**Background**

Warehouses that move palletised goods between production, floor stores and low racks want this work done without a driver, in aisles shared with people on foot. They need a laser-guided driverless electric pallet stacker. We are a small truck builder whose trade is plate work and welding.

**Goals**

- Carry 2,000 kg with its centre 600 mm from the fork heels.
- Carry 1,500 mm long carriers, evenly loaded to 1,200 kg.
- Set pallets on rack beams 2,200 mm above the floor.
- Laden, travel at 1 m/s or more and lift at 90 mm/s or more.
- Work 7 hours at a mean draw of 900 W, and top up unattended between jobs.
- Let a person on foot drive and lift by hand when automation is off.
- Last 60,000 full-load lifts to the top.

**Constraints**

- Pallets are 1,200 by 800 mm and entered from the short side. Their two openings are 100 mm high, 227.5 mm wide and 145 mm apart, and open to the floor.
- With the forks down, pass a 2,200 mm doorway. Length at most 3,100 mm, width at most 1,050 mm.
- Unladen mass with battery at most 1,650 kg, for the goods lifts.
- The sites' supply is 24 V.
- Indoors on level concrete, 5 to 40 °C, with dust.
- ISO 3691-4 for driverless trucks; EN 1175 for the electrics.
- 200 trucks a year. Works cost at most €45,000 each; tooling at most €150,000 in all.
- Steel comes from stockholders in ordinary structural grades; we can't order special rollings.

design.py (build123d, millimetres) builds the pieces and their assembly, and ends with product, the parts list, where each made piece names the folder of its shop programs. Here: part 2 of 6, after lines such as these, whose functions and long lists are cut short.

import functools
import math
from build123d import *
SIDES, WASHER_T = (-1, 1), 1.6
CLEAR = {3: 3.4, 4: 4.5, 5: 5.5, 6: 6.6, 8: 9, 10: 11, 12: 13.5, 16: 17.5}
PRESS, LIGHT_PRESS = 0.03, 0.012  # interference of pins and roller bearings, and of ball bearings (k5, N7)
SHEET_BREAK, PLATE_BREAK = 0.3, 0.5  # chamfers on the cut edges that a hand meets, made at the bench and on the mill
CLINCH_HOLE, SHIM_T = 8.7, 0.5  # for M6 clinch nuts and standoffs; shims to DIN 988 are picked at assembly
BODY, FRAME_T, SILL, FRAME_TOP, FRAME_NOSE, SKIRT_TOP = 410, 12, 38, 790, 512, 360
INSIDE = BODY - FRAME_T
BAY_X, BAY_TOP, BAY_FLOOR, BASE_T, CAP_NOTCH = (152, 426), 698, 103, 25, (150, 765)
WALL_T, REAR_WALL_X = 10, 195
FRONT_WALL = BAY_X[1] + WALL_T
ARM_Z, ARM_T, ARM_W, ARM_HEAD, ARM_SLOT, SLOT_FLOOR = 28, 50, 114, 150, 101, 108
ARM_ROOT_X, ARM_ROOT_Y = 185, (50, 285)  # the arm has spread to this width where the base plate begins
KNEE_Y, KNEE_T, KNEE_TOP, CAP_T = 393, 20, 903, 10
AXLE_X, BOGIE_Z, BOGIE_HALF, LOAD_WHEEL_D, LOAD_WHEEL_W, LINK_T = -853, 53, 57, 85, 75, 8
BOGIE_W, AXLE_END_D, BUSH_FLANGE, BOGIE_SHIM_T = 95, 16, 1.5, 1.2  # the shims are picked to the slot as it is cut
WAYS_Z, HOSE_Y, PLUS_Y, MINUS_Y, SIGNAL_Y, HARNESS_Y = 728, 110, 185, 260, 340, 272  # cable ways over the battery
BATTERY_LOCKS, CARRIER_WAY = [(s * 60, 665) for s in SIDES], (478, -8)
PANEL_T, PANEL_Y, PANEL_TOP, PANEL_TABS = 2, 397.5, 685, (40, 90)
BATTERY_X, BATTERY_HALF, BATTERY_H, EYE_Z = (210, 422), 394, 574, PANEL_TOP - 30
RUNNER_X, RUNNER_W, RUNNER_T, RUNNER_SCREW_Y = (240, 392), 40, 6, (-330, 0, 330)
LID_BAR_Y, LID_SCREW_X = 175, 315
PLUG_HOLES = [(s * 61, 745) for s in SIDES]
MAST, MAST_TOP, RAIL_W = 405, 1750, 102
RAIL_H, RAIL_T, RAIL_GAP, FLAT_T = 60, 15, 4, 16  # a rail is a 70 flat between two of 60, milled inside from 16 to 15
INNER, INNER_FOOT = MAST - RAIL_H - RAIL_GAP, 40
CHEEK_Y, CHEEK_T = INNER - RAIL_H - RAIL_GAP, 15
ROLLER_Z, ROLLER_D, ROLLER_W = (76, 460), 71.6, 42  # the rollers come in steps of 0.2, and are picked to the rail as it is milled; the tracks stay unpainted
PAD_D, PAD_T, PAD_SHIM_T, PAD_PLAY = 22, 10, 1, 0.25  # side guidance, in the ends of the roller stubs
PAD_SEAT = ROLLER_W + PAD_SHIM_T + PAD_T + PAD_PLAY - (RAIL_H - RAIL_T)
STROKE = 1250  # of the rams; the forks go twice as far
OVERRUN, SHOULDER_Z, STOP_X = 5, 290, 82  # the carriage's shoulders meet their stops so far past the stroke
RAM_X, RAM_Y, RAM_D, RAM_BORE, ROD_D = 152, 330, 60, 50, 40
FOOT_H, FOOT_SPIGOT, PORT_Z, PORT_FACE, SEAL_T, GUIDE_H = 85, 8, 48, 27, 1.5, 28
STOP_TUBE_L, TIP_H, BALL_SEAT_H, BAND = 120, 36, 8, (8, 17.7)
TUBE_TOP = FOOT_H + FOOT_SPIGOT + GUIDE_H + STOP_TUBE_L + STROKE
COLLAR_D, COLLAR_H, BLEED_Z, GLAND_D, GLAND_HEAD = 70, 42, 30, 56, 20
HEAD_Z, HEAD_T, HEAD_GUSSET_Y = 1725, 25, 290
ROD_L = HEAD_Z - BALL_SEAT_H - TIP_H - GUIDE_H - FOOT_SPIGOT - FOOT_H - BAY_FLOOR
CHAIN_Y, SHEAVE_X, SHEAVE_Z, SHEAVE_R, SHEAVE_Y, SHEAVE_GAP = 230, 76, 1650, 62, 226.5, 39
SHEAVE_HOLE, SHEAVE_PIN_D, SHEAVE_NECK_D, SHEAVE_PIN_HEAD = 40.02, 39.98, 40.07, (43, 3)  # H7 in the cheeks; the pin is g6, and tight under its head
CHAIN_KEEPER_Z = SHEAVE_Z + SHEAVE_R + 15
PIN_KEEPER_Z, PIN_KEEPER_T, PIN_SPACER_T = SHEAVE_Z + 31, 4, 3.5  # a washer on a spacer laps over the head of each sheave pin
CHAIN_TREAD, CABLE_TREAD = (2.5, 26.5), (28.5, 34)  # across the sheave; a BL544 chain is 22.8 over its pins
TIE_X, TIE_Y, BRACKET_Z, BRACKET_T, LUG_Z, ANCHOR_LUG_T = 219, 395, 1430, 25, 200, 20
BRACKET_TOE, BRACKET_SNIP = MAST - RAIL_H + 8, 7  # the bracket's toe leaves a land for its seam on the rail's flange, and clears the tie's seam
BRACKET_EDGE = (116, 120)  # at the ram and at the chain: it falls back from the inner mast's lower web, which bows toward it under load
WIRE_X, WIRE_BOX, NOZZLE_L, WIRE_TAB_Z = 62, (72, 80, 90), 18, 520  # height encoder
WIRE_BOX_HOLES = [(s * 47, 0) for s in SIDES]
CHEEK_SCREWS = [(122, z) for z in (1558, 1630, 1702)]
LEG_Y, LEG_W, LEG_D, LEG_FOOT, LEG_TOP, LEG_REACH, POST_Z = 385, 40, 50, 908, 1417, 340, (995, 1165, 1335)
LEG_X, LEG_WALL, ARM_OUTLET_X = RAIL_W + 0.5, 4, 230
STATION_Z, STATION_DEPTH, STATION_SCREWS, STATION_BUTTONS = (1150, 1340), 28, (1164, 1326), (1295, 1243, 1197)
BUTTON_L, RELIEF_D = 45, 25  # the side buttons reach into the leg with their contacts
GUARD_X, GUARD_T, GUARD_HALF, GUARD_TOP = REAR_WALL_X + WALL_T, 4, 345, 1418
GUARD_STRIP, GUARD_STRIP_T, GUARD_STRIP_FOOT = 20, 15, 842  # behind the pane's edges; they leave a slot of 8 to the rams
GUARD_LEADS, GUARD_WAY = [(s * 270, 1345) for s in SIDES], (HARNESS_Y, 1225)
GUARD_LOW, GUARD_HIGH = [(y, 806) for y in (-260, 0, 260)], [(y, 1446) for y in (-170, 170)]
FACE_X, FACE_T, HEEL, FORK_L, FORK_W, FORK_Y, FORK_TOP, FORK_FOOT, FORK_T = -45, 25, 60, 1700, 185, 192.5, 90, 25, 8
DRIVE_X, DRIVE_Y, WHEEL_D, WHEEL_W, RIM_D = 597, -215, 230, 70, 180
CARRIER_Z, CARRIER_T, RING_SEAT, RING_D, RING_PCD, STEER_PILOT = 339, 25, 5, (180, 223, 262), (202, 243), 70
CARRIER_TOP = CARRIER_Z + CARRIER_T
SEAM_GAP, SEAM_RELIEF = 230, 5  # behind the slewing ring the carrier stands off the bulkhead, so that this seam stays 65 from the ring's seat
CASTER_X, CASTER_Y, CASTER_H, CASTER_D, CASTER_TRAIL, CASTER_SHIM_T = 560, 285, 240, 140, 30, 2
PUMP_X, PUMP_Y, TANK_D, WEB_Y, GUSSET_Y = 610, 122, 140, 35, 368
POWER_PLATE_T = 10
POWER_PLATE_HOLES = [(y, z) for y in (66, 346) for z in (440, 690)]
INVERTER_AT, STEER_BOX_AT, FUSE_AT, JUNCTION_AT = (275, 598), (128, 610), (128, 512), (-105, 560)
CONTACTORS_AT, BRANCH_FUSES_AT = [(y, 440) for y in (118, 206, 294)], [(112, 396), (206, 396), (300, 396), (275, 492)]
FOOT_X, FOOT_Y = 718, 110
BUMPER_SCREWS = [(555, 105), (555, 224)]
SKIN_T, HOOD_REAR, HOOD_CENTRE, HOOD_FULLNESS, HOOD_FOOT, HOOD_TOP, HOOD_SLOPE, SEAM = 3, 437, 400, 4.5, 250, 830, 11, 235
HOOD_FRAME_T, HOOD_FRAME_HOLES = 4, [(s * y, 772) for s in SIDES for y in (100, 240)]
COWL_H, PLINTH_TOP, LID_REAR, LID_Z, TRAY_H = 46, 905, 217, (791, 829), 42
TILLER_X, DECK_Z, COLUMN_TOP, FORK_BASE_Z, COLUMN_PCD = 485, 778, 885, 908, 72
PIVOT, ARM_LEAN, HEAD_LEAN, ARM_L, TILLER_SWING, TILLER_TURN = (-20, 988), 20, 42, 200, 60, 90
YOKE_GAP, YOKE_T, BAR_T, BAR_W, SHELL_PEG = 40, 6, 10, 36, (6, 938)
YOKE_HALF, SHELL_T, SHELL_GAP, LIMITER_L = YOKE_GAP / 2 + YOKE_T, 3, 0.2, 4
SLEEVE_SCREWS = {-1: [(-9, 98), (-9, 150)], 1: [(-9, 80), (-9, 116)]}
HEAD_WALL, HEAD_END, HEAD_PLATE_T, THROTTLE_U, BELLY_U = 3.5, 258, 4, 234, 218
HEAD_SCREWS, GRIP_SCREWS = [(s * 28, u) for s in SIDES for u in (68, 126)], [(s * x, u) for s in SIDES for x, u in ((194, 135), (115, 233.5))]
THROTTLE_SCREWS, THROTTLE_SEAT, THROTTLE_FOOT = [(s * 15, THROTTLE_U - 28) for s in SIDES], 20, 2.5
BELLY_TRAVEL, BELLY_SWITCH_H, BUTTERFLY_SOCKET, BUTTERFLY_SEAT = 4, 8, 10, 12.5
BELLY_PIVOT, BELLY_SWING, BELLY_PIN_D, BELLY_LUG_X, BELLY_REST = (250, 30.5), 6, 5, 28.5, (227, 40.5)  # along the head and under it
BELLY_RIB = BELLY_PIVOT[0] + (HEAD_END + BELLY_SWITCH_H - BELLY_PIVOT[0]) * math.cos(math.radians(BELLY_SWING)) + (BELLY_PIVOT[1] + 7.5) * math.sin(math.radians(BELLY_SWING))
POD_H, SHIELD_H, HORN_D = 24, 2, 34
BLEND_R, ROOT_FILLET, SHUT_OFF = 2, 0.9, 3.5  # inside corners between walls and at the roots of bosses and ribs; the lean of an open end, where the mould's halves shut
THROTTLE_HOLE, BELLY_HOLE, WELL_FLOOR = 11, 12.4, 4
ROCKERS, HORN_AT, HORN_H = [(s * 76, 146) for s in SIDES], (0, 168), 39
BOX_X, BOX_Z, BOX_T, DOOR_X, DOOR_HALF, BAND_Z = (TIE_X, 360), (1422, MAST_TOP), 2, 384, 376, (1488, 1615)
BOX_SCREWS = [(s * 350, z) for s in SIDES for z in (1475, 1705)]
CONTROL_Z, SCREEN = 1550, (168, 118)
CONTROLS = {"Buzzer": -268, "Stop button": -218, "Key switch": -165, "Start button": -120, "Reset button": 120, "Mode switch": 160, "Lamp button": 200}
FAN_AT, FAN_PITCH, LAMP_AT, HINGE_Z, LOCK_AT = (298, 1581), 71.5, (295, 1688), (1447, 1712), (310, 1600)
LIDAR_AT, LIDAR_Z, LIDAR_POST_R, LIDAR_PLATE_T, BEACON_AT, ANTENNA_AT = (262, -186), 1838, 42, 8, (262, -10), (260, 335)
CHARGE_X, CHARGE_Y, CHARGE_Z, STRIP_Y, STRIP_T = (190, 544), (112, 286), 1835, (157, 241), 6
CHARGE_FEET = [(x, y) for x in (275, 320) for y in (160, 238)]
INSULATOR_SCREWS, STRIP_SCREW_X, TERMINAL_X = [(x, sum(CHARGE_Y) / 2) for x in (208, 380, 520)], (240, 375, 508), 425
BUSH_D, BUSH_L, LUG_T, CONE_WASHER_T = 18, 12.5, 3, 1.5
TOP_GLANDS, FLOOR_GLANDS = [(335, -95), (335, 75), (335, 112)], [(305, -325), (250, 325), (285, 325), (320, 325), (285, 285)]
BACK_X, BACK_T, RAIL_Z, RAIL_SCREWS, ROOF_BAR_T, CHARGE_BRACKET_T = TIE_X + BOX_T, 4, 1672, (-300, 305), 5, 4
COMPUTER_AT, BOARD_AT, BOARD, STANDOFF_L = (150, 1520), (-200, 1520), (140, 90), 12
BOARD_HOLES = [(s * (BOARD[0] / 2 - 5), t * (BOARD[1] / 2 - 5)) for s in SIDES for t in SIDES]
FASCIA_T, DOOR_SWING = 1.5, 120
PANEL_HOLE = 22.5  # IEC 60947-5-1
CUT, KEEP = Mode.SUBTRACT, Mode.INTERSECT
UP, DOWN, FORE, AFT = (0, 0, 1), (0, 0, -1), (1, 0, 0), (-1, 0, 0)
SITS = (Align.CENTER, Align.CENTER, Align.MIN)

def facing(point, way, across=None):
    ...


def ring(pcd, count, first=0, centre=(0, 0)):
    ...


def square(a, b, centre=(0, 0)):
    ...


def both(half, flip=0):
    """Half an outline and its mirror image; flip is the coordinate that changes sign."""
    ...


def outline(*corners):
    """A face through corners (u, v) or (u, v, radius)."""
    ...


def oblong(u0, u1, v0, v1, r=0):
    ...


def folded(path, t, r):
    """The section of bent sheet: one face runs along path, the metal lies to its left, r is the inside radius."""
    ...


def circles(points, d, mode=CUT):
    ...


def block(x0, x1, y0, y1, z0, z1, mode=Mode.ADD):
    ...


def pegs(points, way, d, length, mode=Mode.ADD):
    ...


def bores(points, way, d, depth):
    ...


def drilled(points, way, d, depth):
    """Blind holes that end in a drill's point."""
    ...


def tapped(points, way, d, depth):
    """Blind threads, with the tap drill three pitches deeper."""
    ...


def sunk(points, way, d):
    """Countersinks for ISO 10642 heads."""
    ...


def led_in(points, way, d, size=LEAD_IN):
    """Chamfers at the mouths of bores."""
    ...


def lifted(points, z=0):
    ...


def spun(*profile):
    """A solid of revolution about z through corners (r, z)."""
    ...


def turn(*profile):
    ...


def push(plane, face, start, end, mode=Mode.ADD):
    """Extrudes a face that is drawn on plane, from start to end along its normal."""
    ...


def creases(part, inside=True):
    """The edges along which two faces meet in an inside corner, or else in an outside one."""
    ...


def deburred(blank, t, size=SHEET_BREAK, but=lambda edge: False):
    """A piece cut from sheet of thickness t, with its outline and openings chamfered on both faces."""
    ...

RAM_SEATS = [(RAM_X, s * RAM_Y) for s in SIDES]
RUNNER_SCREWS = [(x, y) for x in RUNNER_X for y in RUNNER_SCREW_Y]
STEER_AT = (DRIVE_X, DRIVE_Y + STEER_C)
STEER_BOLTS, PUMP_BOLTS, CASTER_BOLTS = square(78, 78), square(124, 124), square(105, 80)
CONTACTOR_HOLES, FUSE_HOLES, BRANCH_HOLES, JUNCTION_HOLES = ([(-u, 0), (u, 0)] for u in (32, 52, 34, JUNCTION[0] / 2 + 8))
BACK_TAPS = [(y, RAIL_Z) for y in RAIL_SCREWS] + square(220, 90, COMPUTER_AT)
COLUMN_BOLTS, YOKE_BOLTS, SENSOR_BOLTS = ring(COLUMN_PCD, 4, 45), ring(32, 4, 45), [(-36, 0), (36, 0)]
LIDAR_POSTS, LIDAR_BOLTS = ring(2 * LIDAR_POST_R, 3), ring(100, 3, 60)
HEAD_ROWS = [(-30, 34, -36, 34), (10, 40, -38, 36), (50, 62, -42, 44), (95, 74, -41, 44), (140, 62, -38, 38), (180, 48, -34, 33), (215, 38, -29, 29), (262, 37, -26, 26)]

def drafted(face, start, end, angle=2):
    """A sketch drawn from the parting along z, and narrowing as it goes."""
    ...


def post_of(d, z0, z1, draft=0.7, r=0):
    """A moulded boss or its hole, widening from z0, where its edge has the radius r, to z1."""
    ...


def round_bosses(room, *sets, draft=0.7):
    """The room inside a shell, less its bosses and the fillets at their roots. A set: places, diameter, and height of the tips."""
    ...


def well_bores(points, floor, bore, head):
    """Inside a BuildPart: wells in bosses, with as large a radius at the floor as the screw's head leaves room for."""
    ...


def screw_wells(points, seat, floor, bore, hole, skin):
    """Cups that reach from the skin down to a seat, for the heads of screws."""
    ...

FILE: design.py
def sleeve_body(wall=0):
    """Half of the cover of the tiller's arm, drawn like the bar."""
    rows = [(50, 34, -26, 34), (130, 32, -27, 31), (ARM_L + 10, 35, -31, 31)]
    with BuildPart() as p:
        loft([Plane.XZ.offset(-s) * outline((back + wall, SHELL_GAP), (front - wall, SHELL_GAP), (front - wall - 1, half - wall, 14 - wall), (back + wall + 1, half - wall, 14 - wall))
              for s, half, back, front in rows])
        if not wall:
            add(drafted(oblong(-50, 50, 60, ARM_L - 0.3), 0, 40, SHUT_OFF), mode=KEEP)
    return p.part


def arm_sleeve(s):
    with BuildPart() as p:
        add(sleeve_body())
        add(round_bosses(sleeve_body(SHELL_T), (SLEEVE_SCREWS[s], 16.5, BAR_T / 2)), mode=CUT)
        well_bores(SLEEVE_SCREWS[s], BAR_T / 2 + LIMITER_L - 0.1, 11.5, head=10)
        bores(lifted(SLEEVE_SCREWS[s], BAR_T / 2), UP, 8.2, LIMITER_L)
        if s > 0:
            mirror(about=Plane.XY, mode=Mode.REPLACE)
    return p.part


def make_near_sleeve():
    return arm_sleeve(-1)


def make_far_sleeve():
    return arm_sleeve(1)


def head_spine(cover, wall):
    """The middle of the head, with the horn's boss on the cover, and the shield and the belly button's lugs underneath."""
    heights = [(u, half - wall, (-top if cover else under) - wall) for u, half, top, under in HEAD_ROWS]
    with BuildPart() as p:
        loft([Plane.XZ.offset(-u) * outline(*both([(half, 0), (half - 1.2, high, 20 - wall)])) for u, half, high in heights])
        if cover:
            add(Pos(*HORN_AT) * post_of(HORN_D - 2 * wall, HORN_H - wall, POD_H, 3))
        else:
            proud = loft([Plane.XZ.offset(-u) * outline(*both([(half + SHIELD_H, SHIELD_H), (half + SHIELD_H - 1.2, high + SHIELD_H, 20 + SHIELD_H - wall)])) for u, half, high in heights], mode=Mode.PRIVATE)
            add(proud & drafted(outline(*both([(26 - wall, 4 + wall, 8 - wall), (50 - wall, 104 - wall, 34 - wall)])), 0, 60))
        if not cover and not wall:
            for s in SIDES:
                lug = drafted(oblong(s * BELLY_LUG_X - 2, s * BELLY_LUG_X + 2, BELLY_PIVOT[0] - 6, BELLY_PIVOT[0] + 6), 0, BELLY_PIVOT[1] + 5, 0.6)
                add(lug.fillet(5, lug.edges().group_by(Axis.Z)[-1].filter_by(Axis.X)))
            add(drafted(oblong(-2, 2, BELLY_REST[0] - 7, BELLY_REST[0] + 0.4), 0, BELLY_REST[1], 0.6))
        fillet([e for e in creases(p.part, inside=not wall) if e.bounding_box().min.Z > 1 and 0 < e.center().Y < HEAD_END], ROOT_FILLET)
        add(drafted(oblong(-250, 250, -28 - wall, HEAD_END - wall), 0, 60, 1), mode=KEEP)
        if wall:
            fillet([e for e in p.faces().sort_by(Axis.Y)[-1].edges() if e.center().Z > 1], BLEND_R)
    return p.part


@functools.cache
def head_body(cover, wall=0):
    """Half of the head, drawn across and along it from the neck, with its parting on z = 0."""
    plan = outline(*both([(25, 22, 20), (205, 98, 48), (218, 165, 48), (140, 250, 60), (88, 250, 15), (88, 217, 15), (125, 217, 27), (183, 155, 18), (172, 120, 18), (25, 128)]))
    with BuildPart() as p:
        extrude(offset(plan, -wall, kind=Kind.INTERSECTION, mode=Mode.PRIVATE), amount=16 - wall, dir=UP)
        fillet(p.edges().group_by(Axis.Z)[-1], 13.5 - wall)
        pods = drafted(outline(*both([(100 - wall, 96 + wall, 14 - wall), (100 - wall, 166 - 0.7 * wall, 24 - wall), (20, 200 - 1.1 * wall, 20 - wall)])), 0, POD_H - wall)
        add(pods.fillet(8 - wall, pods.edges().group_by(Axis.Z)[-1]))
        fillet(creases(p.part), 1.5 * BLEND_R + wall)
        add(head_spine(cover, wall))
        fillet([e for e in creases(p.part) if e.center().Y < BELLY_U], BLEND_R + wall / 2)
    return p.part


NECK_END = Plane.XZ.rotated((ARM_LEAN - HEAD_LEAN, 0, 0))  # square to the arm; its z points down the arm
HEAD_SEATS = (HEAD_SCREWS, HEAD_PLATE_T / 2), (GRIP_SCREWS, 0)


def cut_at_neck(cover):
    """Inside a BuildPart: turns the cover over, and ends either half square to the arm."""
    if cover:
        mirror(about=Plane.XY, mode=Mode.REPLACE)
    split(bisect_by=NECK_END, keep=Keep.BOTTOM)


def head_ports():
    """The holes for the throttle's shaft and the belly switch, half in each shell. Their ends lean away from the skin."""
    r, ridge = THROTTLE_HOLE / 2, HEAD_END + 0.35
    eaves = ridge - BELLY_HOLE * math.tan(math.radians(SHUT_OFF))
    with BuildPart() as p:
        pegs([(0, HEAD_END + 1, 0)], (0, -1, 0), BELLY_HOLE, 8)
        push(Plane.YZ, outline((ridge, 0), *both([(eaves, BELLY_HOLE), (BELLY_U, BELLY_HOLE)], 1)), -BELLY_HOLE, BELLY_HOLE, KEEP)
        add([facing((s * 28, THROTTLE_U, 0), (s, 0, 0), (0, 1, 0)) * spun((0, 0), (r, 0), (r, 11), (0, 11 + r)) for s in SIDES])
    return p.part.solids()


@functools.cache
def head_outside(cover):
    with BuildPart() as p:
        add(head_body(cover))
        if not cover:
            for points, seat in HEAD_SEATS:
                well_bores(points, seat + WELL_FLOOR, 9, head=8)
        cut_at_neck(cover)
    return p.part


@functools.cache
def head_room(cover):
    """The room inside a half, with the holes that open into it."""
    room = head_body(cover, HEAD_WALL)
    with BuildPart() as p:
        if cover:
            ceiling = lambda u, v: max(hit.Z for hit, _ in room.find_intersection_points(Axis((u, v, 0), UP)))
            add(round_bosses(room, *[(points, 7.6, seat) for points, seat in HEAD_SEATS], draft=0.55))
            add([*[Pos(u, v) * post_of(3.5, seat, ceiling(u, v) + 0.8, -0.55) for points, seat in HEAD_SEATS for u, v in points],
                 *[Pos(u, v) * post_of(d, top, top - HEAD_WALL - 1) for points, d, top in ((ROCKERS, 16.2, POD_H), ([HORN_AT], 12.2, HORN_H)) for u, v in points]])
        else:
            add(round_bosses(room, *[(points, 14, seat) for points, seat in HEAD_SEATS], (THROTTLE_SCREWS, 7, THROTTLE_SEAT)))
            pegs([(u, v, seat) for points, seat in HEAD_SEATS for u, v in points], UP, CLEAR[4], WELL_FLOOR)
            pegs(lifted(THROTTLE_SCREWS, THROTTLE_SEAT), UP, 2.7, 7.6)
        cut_at_neck(cover)
    return p.part


def head_shell(cover):
    """Inside a BuildPart: one side of the skin, hollowed, and its mirror image."""
    add(head_outside(cover))
    add(head_ports(), mode=CUT)
    split(bisect_by=Plane.YZ)
    add(head_room(cover), mode=CUT)
    mirror(about=Plane.YZ)


def make_tiller_head():
    with BuildPart() as p:
        head_shell(False)
        bores([(-50, *BELLY_PIVOT)], FORE, BELLY_PIN_D + 0.2, 100)
    return p.part


def make_head_cover():
    with BuildPart() as p:
        head_shell(True)
    return p.part


def make_head_plate():
    """Welded on the bar's spine; the two shells clamp it between their bosses."""
    with BuildPart() as p:
        with BuildSketch():
            add(oblong(-40, 40, 52, 140, 8))
            circles(HEAD_SCREWS, CLEAR[4])
        extrude(amount=HEAD_PLATE_T)
    return p.part


def butterfly_body():
    """A throttle wheel with two thumb wings, along z."""
    with BuildPart() as p:
        turn((0, 0), (26, 0), (24, 22, 20), (18, 41, 5), (0, 41))
        wing = drafted(oblong(-38, 38, -2.2, 2.2), 0, 38, 1)
        add(wing.fillet(9, wing.edges().group_by(Axis.Z)[-1].filter_by(Axis.Y)))
        fillet(creases(p.part), SHELL_T / 2)
    return p.part


def make_butterfly():
    with BuildPart() as p:
        add(butterfly_body())
        add(round_bosses(spun((0, 0), (23, 0), (21, 21.5, 17), (15.8, 38, 2), (0, 38)), ([(0, 0)], 12.6, 0), draft=0.55), mode=CUT)
        add(drafted(oblong(-3.55, 3.55, -3.55, 3.55), 0, BUTTERFLY_SOCKET, 0.55), mode=CUT)
        add(post_of(6.2, BUTTERFLY_SEAT, 42), mode=CUT)
        bores([(0, 0, BUTTERFLY_SOCKET)], UP, CLEAR[3], BUTTERFLY_SEAT - BUTTERFLY_SOCKET)
    return p.part


def belly_body(wall=0):
    """Drawn from its rim, along the head; y points to the head's top."""
    with BuildPart() as p:
        push(Plane.YZ, outline((-45 + wall, 0), (54 - wall, 0), (51 - wall, 60 - wall, 18 - wall), (5, 76 - wall, 30 - wall), (-36 + wall, 60 - wall, 22 - wall)), -50, 50)
        push(Plane.XZ, outline(*both([(44 - wall, 0), (42.5 - wall, 80)])), -60, 60, KEEP)
        fillet([e for e in p.edges() if abs(e.center().X) > 38 and e.center().Z > 1], 12 - wall)
    return p.part


def belly_slots():
    """Room for the throttle's shaft, through both sides; its ends lean away from the skin."""
    reach = THROTTLE_U - BELLY_U + 11
    lean = reach * math.tan(math.radians(SHUT_OFF))
    with BuildPart() as p:
        push(Plane.YZ, outline(*both([(7.5 + lean, 0), (7.5, reach, 7)])), -50, 50)
        push(Plane.XZ, outline(*both([(43.6 + lean, 0), (43.6, reach)])), -50, 50, KEEP)
    return p.part


def belly_moulding():
    """Its rib works the switch, and lands on the switch's body at the end of the swing, so that a blow passes the contacts by."""
    with BuildPart() as p:
        add(belly_body())
        add(belly_body(SHELL_T), mode=CUT)
        add(drafted(oblong(-1.1, 1.1, -12, 12), BELLY_RIB - BELLY_U, 80, -0.55) & belly_body(SHELL_T - 1))
        add(belly_slots(), mode=CUT)
    return p.part


def make_belly_button():
    """A flap on a pin under the head's nose; the switch's spring holds it against a rest there."""
    with BuildPart() as p:
        add(belly_moulding())
        bores([(-50, -BELLY_PIVOT[1], BELLY_PIVOT[0] - BELLY_U)], FORE, BELLY_PIN_D - PRESS, 100)
    return p.part


# ---------------------------------------------------------------- control box

DOOR_PLAN = both([(BOX_X[1] + 2, -MAST), (DOOR_X, -DOOR_HALF)], 1)
LOWER_BAND, UPPER_BAND = (BOX_Z[0], BAND_Z[0], HINGE_Z[0]), (BAND_Z[1], BOX_Z[1], HINGE_Z[1])


def box_blank():
    bend = 2 * BOX_T
    (x0, x1), (z0, z1) = BOX_X, BOX_Z
    with BuildPart() as p:
        push(Plane.XY, folded([(x1, MAST), (x0, MAST), (x0, -MAST), (x1, -MAST)], BOX_T, BOX_T), z0 + bend, z1 - bend)
        push(Plane.XZ, folded([(x1, z1), (x0, z1), (x0, z0), (x1, z0)], BOX_T, BOX_T), bend - MAST, MAST - bend)
        for s in SIDES:
            block(x0 + bend + 2, x1, s * MAST, s * (MAST - BOX_T), z0, z1)
            for z in (z0, z1 - BOX_T):
                block(x0 + bend + 2, x1, 0, s * (MAST - BOX_T - 0.5), z, z + BOX_T)
            wall = lambda points: [(x, s * MAST, z) for x, z in points]
            for points, d in (([FAN_AT], 76), (square(FAN_PITCH, FAN_PITCH, FAN_AT), CLEAR[4]), ([LAMP_AT], PANEL_HOLE)):
                bores(wall(points), (0, -s, 0), d, BOX_T)
        bores([(x1 - 12, -MAST, z - 11) for z in HINGE_Z], (0, 1, 0), CLEAR[5], BOX_T)
        bores([(x0, y, z) for y, z in BOX_SCREWS], FORE, CLEAR[8], BOX_T)
        bores([(x0, y, z) for y, z in BACK_TAPS], FORE, 6, BOX_T)
        for points, d in ((ring(2 * LIDAR_POST_R, 3, 0, LIDAR_AT) + CHARGE_FEET, CLEAR[6]), ([BEACON_AT, ANTENNA_AT], PANEL_HOLE), (TOP_GLANDS, 20.5)):
            bores(lifted(points, z1), DOWN, d, BOX_T)
        bores(lifted(FLOOR_GLANDS, z0), UP, 20.5, BOX_T)
    return p.part


def make_box():
    return deburred(box_blank(), BOX_T, but=lambda edge: edge.length < 4 * BOX_T)  # no finger enters the corner reliefs


def make_roof_bar():
    """Stiffens the roof's free edge under the lidar and the charging plate."""
    with BuildPart() as p:
        with BuildSketch():
            add(oblong(BOX_T + 0.5 - MAST, MAST - BOX_T - 0.5, MAST_TOP - BOX_T - 22, MAST_TOP - BOX_T))
        extrude(amount=ROOF_BAR_T)
    return p.part


def door_edge(z, out=0):
    """A place on the door's near chamfer, facing outward."""
    a, b = Vector(*DOOR_PLAN[0]), Vector(*DOOR_PLAN[1])
    normal = (b - a).normalized().cross(Vector(UP))
    return facing(a + (b - a).normalized() * 10 + normal * out + Vector(0, 0, z), normal, (b - a).normalized())


def door_strips():
    """The door is two folded strips that cross."""
    bend = 2 * BOX_T
    z0, z1 = BOX_Z
    with BuildPart() as across:
        push(Plane.XY, folded(DOOR_PLAN, BOX_T, BOX_T), z0 + bend, z1 - bend)
    with BuildPart() as upright:
        push(Plane.XZ, folded([(BOX_X[1] + 1, z0), (DOOR_X, z0), (DOOR_X, z1), (BOX_X[1] + 1, z1)], BOX_T, BOX_T), 4 - DOOR_HALF, DOOR_HALF - 4)
    return [across.part, upright.part]


def door_of(strips):
    with BuildPart() as p:
        add(strips)
        push(Plane.YZ, oblong(6 - SCREEN[0] / 2, SCREEN[0] / 2 - 6, CONTROL_Z + 6 - SCREEN[1] / 2, CONTROL_Z - 6 + SCREEN[1] / 2, 1), DOOR_X - BOX_T, DOOR_X, CUT)
        bores([(DOOR_X, y, CONTROL_Z) for y in CONTROLS.values()], AFT, PANEL_HOLE, BOX_T)
        bores([(DOOR_X, *LOCK_AT)], AFT, CLEAR[6], BOX_T)
        bores([door_edge(z + 11).position for z in HINGE_Z], -door_edge(0).z_axis.direction, CLEAR[5], BOX_T)
    return p.part


def make_door():
    return door_of([deburred(strip, BOX_T) for strip in door_strips()])


def fascia_blank(z0, z1, hinge_z):
    """Folded round the door's chamfers, and notched for the hinge."""
    with BuildPart() as p:
        push(Plane.XY, folded(DOOR_PLAN[::-1], FASCIA_T, 2 * BOX_T), z0, z1)
        with Locations(door_edge(hinge_z + 11)):
            Box(36, 26, 6, mode=CUT)
    return p.part


def make_upper_fascia():
    return deburred(fascia_blank(*UPPER_BAND), FASCIA_T)


def make_lower_fascia():
    return deburred(fascia_blank(*LOWER_BAND), FASCIA_T)


def post(length, foot=6):
    with BuildPart() as p:
        turn((0, 0), (7.5, 0), (8, 0.5), (8, length - 0.5), (7.5, length), (0, length))
        tapped([(0, 0, 0)], UP, foot, 16)
        tapped([(0, 0, length)], DOWN, 6, 16)
    return p.part


def make_door_post():
    return post(DOOR_X - BOX_T - BACK_X - BACK_T, 5)


def make_back_plate():
    with BuildPart() as p:
        with BuildSketch():
            add(oblong(-366, 366, BOX_Z[0] + 30, BOX_Z[1] - 26, 6))
            circles(BOX_SCREWS, CLEAR[8])
            circles([LOCK_AT], CLEAR[5])
            circles(BACK_TAPS, 4)
            circles([(BOARD_AT[0] + u, BOARD_AT[1] + v) for u, v in BOARD_HOLES], 4.2)
        extrude(amount=BACK_T)
        sunk(lifted([LOCK_AT]), UP, 5)
    return p.part


def make_interface_board():
    with BuildPart() as p:
        with BuildSketch():
            Rectangle(*BOARD)
            circles(BOARD_HOLES, 3.2)
        extrude(amount=1.6)
    return p.part


def make_lidar_post():
    return post(LIDAR_Z - LIDAR_PLATE_T - MAST_TOP)


def make_lidar_plate():
    with BuildPart() as p:
        Cylinder(69, LIDAR_PLATE_T, align=SITS)
        bores(lifted(LIDAR_POSTS), UP, CLEAR[6], LIDAR_PLATE_T)
        sunk(lifted(LIDAR_POSTS, LIDAR_PLATE_T), DOWN, 6)
        bores(lifted(LIDAR_BOLTS), UP, CLEAR[6], LIDAR_PLATE_T)
    return p.part


def make_charge_bracket():
    with BuildPart() as p:
        push(Plane.XZ, folded([(338, CHARGE_Z), (246, CHARGE_Z), (246, MAST_TOP), (338, MAST_TOP)], CHARGE_BRACKET_T, 4), -258, -140)
        bores(lifted(CHARGE_FEET, MAST_TOP), UP, CLINCH_HOLE, CHARGE_BRACKET_T)
    return p.part


def charge_plate_blank():
    with BuildPart() as p:
        with BuildSketch():
            add(oblong(*CHARGE_X, *CHARGE_Y, 3))
            circles(INSULATOR_SCREWS, CLEAR[6])
            for y in STRIP_Y:
                add(oblong(TERMINAL_X - 20, TERMINAL_X + 62, y - 19, y + 19, 10), mode=CUT)
        extrude(amount=3)
    return p.part


def make_charge_plate():
    return deburred(charge_plate_blank(), 3)


def make_insulator():
    with BuildPart() as p:
        with BuildSketch():
            add(oblong(*CHARGE_X, *CHARGE_Y, 3))
            circles(INSULATOR_SCREWS + [(x, y) for x in STRIP_SCREW_X for y in STRIP_Y], 6)
            circles([(TERMINAL_X, y) for y in STRIP_Y], BUSH_D + 0.5)
        extrude(amount=12)
    return p.part


def make_contact_strip():
    with BuildPart() as p:
        with BuildSketch():
            add(oblong(CHARGE_X[0] + 20, CHARGE_X[1] - 20, -25, 25))
            circles([(x, 0) for x in (*STRIP_SCREW_X, TERMINAL_X)], CLEAR[6])
        extrude(amount=STRIP_T)
        chamfer(p.faces().filter_by(Axis.X).edges(), SHEET_BREAK)
        sunk([(x, 0, STRIP_T) for x in (*STRIP_SCREW_X, TERMINAL_X)], DOWN, 6)
    return p.part


def make_terminal_bush():
    """Carries the current and the screw's pressure from the strip to the lug, clear of the laminate."""
    return sleeve(CLEAR[6], BUSH_D, BUSH_L)


def box_cheek_blank():
    with BuildPart() as p:
        with BuildSketch():
            add(outline((RAIL_W + 1, BOX_Z[0]), (TIE_X - 1, BOX_Z[0]), (TIE_X - 1, MAST_TOP), (150, MAST_TOP, 6), (140, MAST_TOP + 18, 10), (RAIL_W + 1, MAST_TOP + 18, 10)))
            circles(CHEEK_SCREWS, CLEAR[8])
            circles([(122, MAST_TOP - 2)], 16)
        extrude(amount=MAST - TIE_Y)
    return p.part


def make_box_cheek():
    return deburred(box_cheek_blank(), MAST - TIE_Y)


def tube_section(w, h, wall):
    return oblong(-w / 2, w / 2, -h / 2, h / 2, 2 * wall) - oblong(wall - w / 2, w / 2 - wall, wall - h / 2, h / 2 - wall, wall)


def support_leg(s):
    """Box tube 50 x 40 x 4; it covers the posts, and holds the contacts and the cable of the side buttons."""
    with BuildPart() as p:
        push(Plane.XY, tube_section(LEG_D, LEG_W, LEG_WALL), LEG_FOOT, LEG_TOP)
        chamfer(p.edges().filter_by(Plane.XY), SHEET_BREAK)
        bores([(-LEG_D / 2, 0, z) for z in POST_Z], FORE, 22, LEG_WALL)
        bores([(LEG_D / 2, 0, z) for z in POST_Z], AFT, CLEAR[8], LEG_WALL)
        bores([(LEG_D / 2, 0, LEG_TOP - LEG_D / 2)], AFT, 22, LEG_WALL)
        bores([(0, s * LEG_W / 2, z) for z in STATION_SCREWS], (0, -s, 0), 4, LEG_WALL)
        bores([(0, s * LEG_W / 2, z) for z in STATION_BUTTONS], (0, -s, 0), RELIEF_D, LEG_WALL)
    return p.part


def make_support_leg():
    return support_leg(-1)


def make_far_support_leg():
    return support_leg(1)


def make_support_arm():
    with BuildPart() as p:
        push(Plane.YZ, tube_section(LEG_W, LEG_D, LEG_WALL), LEG_X + LEG_D, LEG_REACH)
        bores([(ARM_OUTLET_X, -LEG_W / 2, 0)], (0, 1, 0), 14, LEG_WALL)
    return p.part


def make_support_pad():
    with BuildPart() as p:
        with BuildSketch():
            add(oblong(TIE_X + 8, LEG_REACH - 2, -14, 14, 3))
        extrude(amount=BOX_Z[0] - LEG_TOP)
    return p.part


def make_support_post():
    with BuildPart() as p:
        length = LEG_X + LEG_D - LEG_WALL - RAIL_W
        turn((0, 0), (7.5, 0), (8, 0.5), (8, length - 0.5), (7.5, length), (0, length))
        tapped([(0, 0, length)], DOWN, 8, 16)
    return p.part


def housing_body(wall=0):
    """Drawn with its open back on z = 0, and y up the mast."""
    with BuildPart() as p:
        add(drafted(oblong(wall - 21, 21 - wall, STATION_Z[0] + wall, STATION_Z[1] - wall, 5 - wall), 0, STATION_DEPTH - wall, 1))
        fillet(p.edges().group_by(Axis.Z)[-1], 3.5 - wall)
    return p.part


def make_button_housing():
    with BuildPart() as p:
        add(housing_body())
        add(housing_body(2.5), mode=CUT)
        screw_wells([(0, z) for z in STATION_SCREWS], 0, 3, 8, CLEAR[4], housing_body())
        bores([(0, z, 0) for z in STATION_BUTTONS], UP, PANEL_HOLE, STATION_DEPTH)
    return p.part


# ---------------------------------------------------------------- chassis

def base_plate_blank():
    """Cut back over the wheel arms; its tongue carries the height encoder."""
    middle, rail, (tongue, seat) = sum(BAY_X) / 2, MAST - RAIL_H + 2, (ARM_ROOT_Y[0] - 5, ARM_ROOT_Y[1] + 5)
    with BuildPart() as p:
        with BuildSketch():
            add(outline(*both([(5, tongue, 10), (ARM_ROOT_X, tongue, 20), (ARM_ROOT_X, seat, 20), (116, seat, 10), (116, rail), (RAIL_W, rail), (RAIL_W, INSIDE), (BAY_X[1], INSIDE)], 1)))
            for s in SIDES:
                for t in SIDES:
                    add(oblong(middle + t * (PANEL_TABS[0] - 2), middle + t * (PANEL_TABS[1] + 2), s * (INSIDE - 4), s * (INSIDE + 1)), mode=CUT)
            circles(RAM_SEATS, CLEAR[12])
        extrude(amount=BASE_T)
        tapped(lifted(RUNNER_SCREWS + [(WIRE_X + u, v) for u, v in WIRE_BOX_HOLES], BASE_T), DOWN, 6, 14)
    return p.part


def make_base_plate():
    return deburred(base_plate_blank(), BASE_T)


def make_battery_runner():
    with BuildPart() as p:
        with BuildSketch():
            add(oblong(-RUNNER_W / 2, RUNNER_W / 2, 6 - BATTERY_HALF, BATTERY_HALF - 6, 10))
            circles([(0, y) for y in RUNNER_SCREW_Y], CLEAR[6])
        extrude(amount=RUNNER_T)
        sunk([(0, y, RUNNER_T) for y in RUNNER_SCREW_Y], DOWN, 6)
    return p.part


def mast_knee_blank():
    """Backs the outer rail from its foot to over the battery, and ties it to both bulkheads."""
    back, top = REAR_WALL_X + WALL_T, FRAME_TOP - 4
    with BuildPart() as p:
        with BuildSketch():
            add(outline((RAIL_W, BAY_FLOOR), (back, BAY_FLOOR), (back, BAY_TOP + 2, 25), (BAY_X[1], BAY_TOP + 2), (BAY_X[1], top), (back + 9, top, 40), (RAIL_W + 30, KNEE_TOP - 35, 80), (RAIL_W + 6, KNEE_TOP), (RAIL_W, KNEE_TOP)))
        extrude(amount=KNEE_T)
    return p.part


def make_mast_knee():
    return deburred(mast_knee_blank(), KNEE_T)

def wheel_arm_blank():
    """The load bogie rocks in the slot at its tip. Behind the carriage it spreads in long curves, so that no weld lies where it is narrow; the near one is turned over."""
    tip, slot, (inner, outer) = AXLE_X - 112, AXLE_X + SLOT_FLOOR, (y - FORK_Y for y in ARM_ROOT_Y)
    prong = [(slot, ARM_SLOT / 2, 12), (tip, ARM_SLOT / 2), (tip, ARM_HEAD / 2, 15), (slot + 5, ARM_HEAD / 2), (slot + 22, ARM_W / 2)]
    with BuildPart() as p:
        with BuildSketch():
            add(outline(*prong, (RAIL_W, ARM_W / 2, 100), (ARM_ROOT_X - 10, outer, 60), (BAY_X[1], outer),
                        (BAY_X[1], inner), (ARM_ROOT_X - 10, inner, 60), (15, -ARM_W / 2, 150), *both(prong, 1)[len(prong):]))
        extrude(amount=ARM_T)
        bores([(AXLE_X, -ARM_HEAD / 2, BOGIE_Z - ARM_Z)], (0, 1, 0), 20, ARM_HEAD)
        bores([(AXLE_X, (ARM_HEAD + ARM_SLOT) / 4, ARM_T)], DOWN, 8, ARM_T)
    return p.part


def make_wheel_arm():
    in_slot = lambda edge: edge.center().X < AXLE_X + SLOT_FLOOR + 1 and abs(edge.center().Y) < ARM_SLOT / 2 + 1  # these are broken at the bench
    with BuildPart() as p:
        add(deburred(wheel_arm_blank(), ARM_T, PLATE_BREAK, but=in_slot))
        add(deburred(wheel_arm_blank(), ARM_T), mode=KEEP)
    return p.part


def cable_ways(*leads):
    circles([(s * HOSE_Y, WAYS_Z) for s in SIDES], 30)
    circles([(y, WAYS_Z) for y in leads], 40)


def rear_bulkhead_blank():
    with BuildPart() as p:
        with BuildSketch():
            add(outline(*both([(KNEE_Y - KNEE_T, BAY_FLOOR), (KNEE_Y - KNEE_T, FRAME_TOP - 4), (320, FRAME_TOP - 4), (290, 826, 10)])))
            cable_ways(HARNESS_Y)
            circles(GUARD_LOW, 6)
            circles(BATTERY_LOCKS, 12)
        extrude(amount=WALL_T)
    return p.part


def make_rear_bulkhead():
    return deburred(rear_bulkhead_blank(), WALL_T)


def front_bulkhead_blank():
    ear = LID_Z[1] - SKIN_T
    with BuildPart() as p:
        with BuildSketch():
            add(outline(*both([(INSIDE, SILL), (INSIDE, FRAME_TOP), (LID_BAR_Y + 45, FRAME_TOP), (LID_BAR_Y + 25, ear), (LID_BAR_Y - 25, ear), (LID_BAR_Y - 45, FRAME_TOP)])))
            cable_ways(PLUS_Y, MINUS_Y, SIGNAL_Y)
            circles(POWER_PLATE_HOLES + HOOD_FRAME_HOLES, 8)
            circles(PLUG_HOLES + [(JUNCTION_AT[0] + u, JUNCTION_AT[1] + v) for u, v in JUNCTION_HOLES], 6)
        extrude(amount=WALL_T)
    return p.part


def make_front_bulkhead():
    return deburred(front_bulkhead_blank(), WALL_T)


def make_lid_bar():
    with BuildPart() as p:
        with BuildSketch():
            add(outline((250, -16, 8), (BAY_X[1], -16), (BAY_X[1], 16), (250, 16, 8)))
            circles([(LID_SCREW_X, 0)], 6)
        extrude(amount=WALL_T)
    return p.part


def make_drive_carrier():
    with BuildPart() as p:
        with BuildSketch():
            add(outline(*both([(FRONT_WALL, 384), (600, 378, 200), (685, 352, 80), (738, 296, 40)], 1)))
            add(oblong(FRONT_WALL - 10, FRONT_WALL + SEAM_RELIEF, DRIVE_Y - SEAM_GAP / 2, DRIVE_Y + SEAM_GAP / 2, 4), mode=CUT)
            circles([(DRIVE_X, DRIVE_Y)], RING_D[1] + 1)
            circles([(PUMP_X, PUMP_Y)], TANK_D + 4)
            circles([STEER_AT], STEER_PILOT)
            circles(ring(RING_PCD[1], 6, 0, (DRIVE_X, DRIVE_Y)), CLEAR[10])
            circles(square(78, 78, STEER_AT) + square(124, 124, (PUMP_X, PUMP_Y)) + [(FOOT_X, s * FOOT_Y) for s in SIDES], 8)
            circles([CARRIER_WAY], 40)
        extrude(amount=CARRIER_T)
        bores([(DRIVE_X, DRIVE_Y, 0)], UP, RING_D[2], RING_SEAT)
        led_in([(DRIVE_X, DRIVE_Y, 0)], UP, RING_D[2])
    return p.part


def make_steering_stop():
    """Drawn about the steering axis; the head of a dog screw on +x meets it."""
    with BuildPart() as p:
        with BuildSketch():
            add(oblong(92, 128, 8, 33, 2))
        extrude(amount=WALL_T)
    return p.part


def make_carrier_web():
    with BuildPart() as p:
        with BuildSketch():
            add(outline((FRONT_WALL, CARRIER_TOP), (730, CARRIER_TOP), (730, 400, 20), (550, DECK_Z), (FRONT_WALL, DECK_Z)))
            add(outline((465, 470, 25), (640, 470, 25), (535, 745, 25), (465, 745, 25)), mode=CUT)
        extrude(amount=WALL_T)
    return p.part


def make_carrier_gusset():
    with BuildPart() as p:
        with BuildSketch():
            add(outline((0, 0), (150, 0), (150, 15), (15, 170), (0, 170)))
        extrude(amount=WALL_T)
    return p.part


def make_caster_hanger():
    foot = CASTER_H + CASTER_SHIM_T
    with BuildPart() as p:
        push(Plane.YZ, folded([(-82, CARRIER_Z), (-82, foot), (82, foot), (82, CARRIER_Z)], WALL_T, 12), -70, 70)
        bores(lifted(CASTER_BOLTS, foot), UP, 10, WALL_T)
    return p.part


def make_caster_shim():
    """Changed for a thinner one as the drive's tyre wears."""
    with BuildPart() as p:
        with BuildSketch():
            add(oblong(-67, 67, -55, 55, 10))
            circles(CASTER_BOLTS, CLEAR[10])
        extrude(amount=CASTER_SHIM_T)
    return p.part


def make_bumper_lug():
    with BuildPart() as p:
        with BuildSketch():
            add(outline((FRONT_WALL, 60), (580, 60, 15), (580, HOOD_FOOT - 5, 15), (FRONT_WALL, HOOD_FOOT - 5)))
            circles(BUMPER_SCREWS, 10)
        extrude(amount=WALL_T)
    return p.part


def make_tiller_deck():
    with BuildPart() as p:
        with BuildSketch():
            add(outline((FRONT_WALL - TILLER_X, -60), (70, -60, 15), (70, 60, 15), (FRONT_WALL - TILLER_X, 60)))
            circles([(0, 0)], 46)
            circles(COLUMN_BOLTS, 6)
            circles(SENSOR_BOLTS, 4)
        extrude(amount=FRAME_TOP - DECK_Z)
    return p.part


def make_power_plate():
    """Carries the controllers' heat into the bulkhead."""
    with BuildPart() as p:
        with BuildSketch():
            add(oblong(54, 358, 378, 702, 6))
            circles(POWER_PLATE_HOLES, CLEAR[8])
            circles(square(130, 150, INVERTER_AT) + square(100, 100, STEER_BOX_AT), 6)
            circles([(y + u, z + v) for y, z in CONTACTORS_AT for u, v in CONTACTOR_HOLES] + [(FUSE_AT[0] + u, FUSE_AT[1] + v) for u, v in FUSE_HOLES], 6)
            circles([(y + u, z + v) for y, z in BRANCH_FUSES_AT for u, v in BRANCH_HOLES], 6)
        extrude(amount=POWER_PLATE_T)
    return p.part


def make_bogie_link():
    drop = BOGIE_Z - LOAD_WHEEL_D / 2
    with BuildPart() as p:
        with BuildSketch():
            add(outline(*both([(BOGIE_HALF + 21, -drop - 21, 20), (BOGIE_HALF + 21, -drop + 21, 20), (12, 22, 30)])))
            circles([(s * BOGIE_HALF, -drop) for s in SIDES], AXLE_END_D)
            circles([(0, 0)], 23 - PRESS)
        extrude(amount=LINK_T)
    return p.part


def pin(d, length):
    with BuildPart() as p:
        turn((0, 0), (d / 2 - 1, 0), (d / 2, 1), (d / 2, length - 1), (d / 2 - 1, length), (0, length))
    return p.part


def make_load_axle():
    """g6 in the bearings. One end is tight in its link; the other link lifts off, for a new roller, once the bogie is out of its slot."""
    r, tight, free, far = 9.993, (AXLE_END_D + PRESS) / 2, AXLE_END_D / 2 - 0.02, BOGIE_W - LINK_T
    with BuildPart() as p:
        turn((0, 0), (tight - 0.5, 0), (tight, 0.5), (tight, LINK_T), (r, LINK_T), (r, far - 0.5), (r - 0.5, far), (free, far), (free, BOGIE_W - 0.5), (free - 0.5, BOGIE_W), (0, BOGIE_W))
    return p.part


def make_bogie_pin():
    return pin(19.95, ARM_HEAD)


# ---------------------------------------------------------------- mast

def rail_section():  # at 2 t the rollers press with 760 MPa, under the 820 at which S355 would go on flowing
    return oblong(0, RAIL_W, 0, RAIL_H) - oblong(RAIL_T, RAIL_W - RAIL_T, RAIL_T, RAIL_H + 1)


def rail_flat(foot, u0, u1):
    """One flat of a rail, as the milling leaves it. The seams go through the full thickness, and their bevels are drawn filled."""
    with BuildPart() as p:
        push(Plane.XY, rail_section(), foot, MAST_TOP)
        chamfer(p.edges().filter_by(Plane.XY), SHEET_BREAK)
        block(u0, u1, -1, RAIL_H + 1, 0, MAST_TOP + 1, KEEP)
    return p.part


def make_outer_rail_flange():
    return rail_flat(SILL, -1, FLAT_T)


def make_outer_rail_web():
    return rail_flat(SILL, FLAT_T, RAIL_W - FLAT_T)


def make_inner_rail_flange():
    return rail_flat(INNER_FOOT, -1, FLAT_T)


def make_inner_rail_web():
    with BuildPart() as p:
        add(rail_flat(INNER_FOOT, FLAT_T, RAIL_W - FLAT_T))
        bores([(RAIL_W / 2, 0, z) for z in ROLLER_Z], (0, 1, 0), 25, RAIL_T)
    return p.part


def make_roller_stub():
    """Welded round its collar, and at its end, which is dressed flush."""
    top, seat, pad = RAIL_GAP + ROLLER_W, (35 + PRESS) / 2, (PAD_D - PRESS) / 2
    with BuildPart() as p:
        turn((0, -RAIL_T), (10.4, -RAIL_T), (12.4, 2 - RAIL_T), (12.4, 0), (22, 0), (22, RAIL_GAP), (seat, RAIL_GAP), (seat, top - 1), (seat - 1, top),
             (pad + 0.5, top), (pad, top - 0.5), (pad, top - PAD_SEAT), (0, top - PAD_SEAT))
    return p.part


def make_side_pad():
    """Slides on the rail's web. Its shims are picked to the welded frames' widths, from none to 4 a side."""
    return pin(PAD_D, PAD_T)


def make_mast_tie():
    """The toes of its seams are ground out with a burr at the foot, where the rail works hardest."""
    with BuildPart() as p:
        push(Plane.XY, folded([(RAIL_W, -TIE_Y), (TIE_X, -TIE_Y), (TIE_X, TIE_Y), (RAIL_W, TIE_Y)], WALL_T, 20), BOX_Z[0], MAST_TOP - 16)
        bores([(x, -TIE_Y, z) for x, z in CHEEK_SCREWS], (0, 1, 0), 8, 2 * TIE_Y)
        bores([(TIE_X, y, z) for y, z in BOX_SCREWS], AFT, 8, WALL_T)
        bores([(TIE_X, y, z) for y, z in GUARD_HIGH], AFT, 6, WALL_T)
    return p.part


def make_ram_bracket():
    """Steadies the ram's tube and anchors the chain. Its toe is welded across the outer rail's flange, and holds the rail against the twist of the rollers."""
    back, end = TIE_X - WALL_T, TIE_Y - WALL_T
    toe = [(RAIL_W + BRACKET_SNIP, end), (RAIL_W, end - BRACKET_SNIP), (RAIL_W, BRACKET_TOE), (BRACKET_EDGE[0], BRACKET_TOE + RAIL_W - BRACKET_EDGE[0], 20)]
    with BuildPart() as p:
        with BuildSketch():
            add(outline((back, CHAIN_Y - 30), (back, end - 21), (back - 21, end), *toe, (BRACKET_EDGE[1], CHAIN_Y - 22, 10)))
            circles([(RAM_X, RAM_Y)], RAM_D + 1)
            circles([(SHEAVE_X + SHEAVE_R, CHAIN_Y)], CLEAR[16])
        extrude(amount=BRACKET_T)
    return p.part


def make_mast_guard():
    with BuildPart() as p:
        with BuildSketch():
            add(outline(*both([(GUARD_HALF, 786, 10), (GUARD_HALF, GUARD_TOP, 4), (195, GUARD_TOP, 10), (195, 1468, 10)])))
            circles(GUARD_LOW + GUARD_HIGH, 8)
            circles(GUARD_LEADS, 14)
            circles([GUARD_WAY], 36)
        extrude(amount=GUARD_T)
    return p.part


def make_guard_strip():
    with BuildPart() as p:
        with BuildSketch():
            add(oblong(-GUARD_STRIP / 2, GUARD_STRIP / 2, GUARD_STRIP_FOOT, GUARD_TOP, 3))
        extrude(amount=GUARD_STRIP_T)
    return p.part


def lower_web_blank():
    with BuildPart() as p:
        with BuildSketch():
            add(outline(*both([(INNER - 14, 150), (INNER - 14, 440), (250, 440, 20), (210, 350, 40)])))
        extrude(amount=WALL_T)
    return p.part


def make_lower_web():
    return deburred(lower_web_blank(), WALL_T)


def upper_web_blank():
    with BuildPart() as p:
        with BuildSketch():
            add(oblong(14 - INNER, INNER - 14, 1535, HEAD_Z))
            for s in SIDES:
                add(oblong(s * (SHEAVE_Y - SHEAVE_GAP / 2), s * (SHEAVE_Y + SHEAVE_GAP / 2), 1578, HEAD_Z + 20, 5), mode=CUT)
        extrude(amount=WALL_T)
    return p.part


def make_upper_web():
    return deburred(upper_web_blank(), WALL_T)


def mast_head_blank():
    with BuildPart() as p:
        with BuildSketch():
            add(outline(*both([(RAIL_W, INNER), (RAIL_W + 18, RAM_Y + 29, 10), (182, RAM_Y + 29, 20)], 1)))
            circles(RAM_SEATS, 15)
        extrude(amount=HEAD_T)
    return p.part


def make_mast_head():
    return deburred(mast_head_blank(), HEAD_T)


def make_head_gusset():
    """Takes the ram's push from the mast head into the rail."""
    back = RAIL_W + WALL_T
    with BuildPart() as p:
        with BuildSketch():
            add(outline((back, HEAD_Z), (back, HEAD_Z - 120), (back + 15, HEAD_Z - 120), (176, HEAD_Z - 15), (176, HEAD_Z)))
        extrude(amount=WALL_T)
    return p.part


def make_sheave_cheek():
    """The pin above the sheave keeps a slack chain in its tread."""
    top = CHAIN_KEEPER_Z + 14
    with BuildPart() as p:
        with BuildSketch():
            add(outline((RAIL_W, SHEAVE_Z - 70), (RAIL_W, top), (SHEAVE_X - 20, top, 12), (SHEAVE_X - 36, SHEAVE_Z + 30, 20), (SHEAVE_X - 36, SHEAVE_Z - 30, 20)))
            circles([(SHEAVE_X, SHEAVE_Z)], SHEAVE_HOLE)
            circles([(SHEAVE_X, CHAIN_KEEPER_Z)], 8 - PRESS)
            circles([(SHEAVE_X, PIN_KEEPER_Z)], 6)
        extrude(amount=WALL_T)
    return p.part


def make_carriage_stop():
    """On the upper web, in the way of the carriage cheek's shoulder."""
    foot = SHOULDER_Z + STROKE + OVERRUN
    with BuildPart() as p:
        with BuildSketch():
            add(outline((STOP_X, foot), (RAIL_W, foot), (RAIL_W, foot + 80), (STOP_X, foot + 50)))
        extrude(amount=CHEEK_T)
    return p.part


def make_sheave():
    """The leaf chain runs on the wide tread, the cable of the fork sensors on the narrow one."""
    rim, seat = SHEAVE_R + 4, (68 - PRESS) / 2
    groove = lambda r, span: [(rim, span[0]), (r, span[0]), (r, span[1]), (rim, span[1])]
    with BuildPart() as p:
        turn((35, 0), (rim, 0), *groove(SHEAVE_R - 7, CHAIN_TREAD), *groove(SHEAVE_R - 2, CABLE_TREAD), (rim, 36), (35, 36), (seat, 35), (seat, 1))
    return p.part


def make_sheave_pin():
    """Slides through the bearing's standing ring and the outer cheek; only its neck is pressed, into the inner cheek, until the head seats."""
    free, tight, head = SHEAVE_PIN_D / 2, SHEAVE_NECK_D / 2, SHEAVE_PIN_HEAD[0] / 2
    neck, seat = SHEAVE_GAP + WALL_T, SHEAVE_GAP + 2 * WALL_T
    end = seat + SHEAVE_PIN_HEAD[1]
    with BuildPart() as p:
        turn((0, 0), (free - 1, 0), (free, 1), (free, neck), (tight, neck + 0.5), (tight, seat), (head, seat), (head, end - 0.5), (head - 0.5, end), (0, end))
    return p.part


def make_ram_foot():
    """The tube's whole wall is welded into a bevel, with the spigot as backing. The neck takes the seam's cap, so that the ram passes its bracket."""
    r, top, neck = RAM_D / 2, FOOT_H + FOOT_SPIGOT, RAM_D / 2 - 2
    with BuildPart() as p:
        turn((0, 0), (r - 1, 0), (r, 1), (r, FOOT_H - 13), (neck, FOOT_H - 9), (neck, FOOT_H - 3), (RAM_BORE / 2 + 1, FOOT_H),
             (RAM_BORE / 2 - 0.2, FOOT_H), (RAM_BORE / 2 - 0.2, top - 1), (RAM_BORE / 2 - 1.2, top), (0, top))
        tapped([(0, 0, 0)], UP, 12, 18)
        drilled([(0, 0, top)], DOWN, 22, top - PORT_Z + 10)
        bores([(r, 0, PORT_Z)], AFT, 16, r)
        bores([(r, 0, PORT_Z)], AFT, 27, r - PORT_FACE)  # spot face of the port, M16 x 1.5 to ISO 9974-1
    return p.part


def make_ram_tube():
    with BuildPart() as p:
        turn((RAM_BORE / 2, FOOT_H), (RAM_D / 2, FOOT_H), (RAM_D / 2, TUBE_TOP), (RAM_BORE / 2, TUBE_TOP))
    return p.part


def make_ram_collar():
    """Welded on the tube's end; z = 0 is that end. Thread M56 x 1.5."""
    with BuildPart() as p:
        turn((RAM_D / 2 + 0.2, -8), (COLLAR_D / 2, -8), (COLLAR_D / 2, COLLAR_H), (29.2, COLLAR_H), (28.55, COLLAR_H - 1.5), (28.55, COLLAR_H - 9), (GLAND_D / 2, COLLAR_H - 9), (GLAND_D / 2, 0),
             (RAM_D / 2 + 0.2, 0))
        bores([(COLLAR_D / 2, 0, BLEED_Z)], AFT, 8, 9)  # lets the air out of the thread's relief
    return p.part


def make_ram_gland():
    bore, top = ROD_D / 2 + 0.2, COLLAR_H + GLAND_HEAD
    with BuildPart() as p:
        turn((bore + 0.5, 0.5), (27, 0.5), (GLAND_D / 2, 1.5), (GLAND_D / 2, COLLAR_H - 12), (26.5, COLLAR_H - 12), (26.5, COLLAR_H - 8), (28.5, COLLAR_H - 8), (28.5, COLLAR_H - 5.75),
             (26.5, COLLAR_H - 5.75), (26.5, COLLAR_H - 2.25), (28.5, COLLAR_H - 2.25), (28.5, COLLAR_H), (COLLAR_D / 2, COLLAR_H), (COLLAR_D / 2, top - 1), (COLLAR_D / 2 - 1, top),
             (24, top), (24, top - 5), (bore, top - 5), (bore, top - 9), (24, top - 9), (24, top - 16), (bore, top - 16),
             (bore, BAND[1]), (22.5, BAND[1]), (22.5, BAND[0]), (bore, BAND[0]), (bore, 1))
        drilled([(s * 29.5, 0, top) for s in SIDES], DOWN, 5, 6)
    return p.part


def make_ram_rod():
    with BuildPart() as p:
        Cylinder(ROD_D / 2, ROD_L, align=SITS)
        tapped([(0, 0, 0)], UP, 12, 24)
        tapped([(0, 0, ROD_L)], DOWN, 12, 24)
    return p.part


def make_rod_tip():
    """Its 15 degree cone leads the gland's seals onto the rod; z = 0 is the rod's end. Thread M12."""
    r = ROD_D / 2
    with BuildPart() as p:
        turn((0, -18), (5, -18), (6, -17), (6, -4), (4.7, -4), (4.7, 0), (r, 0), (r, TIP_H - 8), (r - 8 * math.tan(math.radians(15)), TIP_H), (0, TIP_H))
        tapped([(0, 0, TIP_H)], DOWN, 12, 22)
        drilled([(r, 0, 14)], AFT, 6, 7)  # for a hook spanner
    return p.part


def make_stop_tube():
    """Keeps the guide so far from the gland at full stroke."""
    return sleeve(44, 48, STOP_TUBE_L)


def make_rod_guide():
    """Guides the plunger and stops it at the bottom; the oil passes through its three holes."""
    r = RAM_BORE / 2 - 0.15
    with BuildPart() as p:
        turn((10, 0), (r - 1, 0), (r, 1), (r, GUIDE_H + 0.5), (CLEAR[12] / 2, GUIDE_H + 0.5), (CLEAR[12] / 2, 14), (10, 14))
        bores([(0, 0, GUIDE_H)], UP, ROD_D + 0.2, 1)
        bores(lifted(ring(44.6, 3)), UP, 3, GUIDE_H + 1)
    return p.part
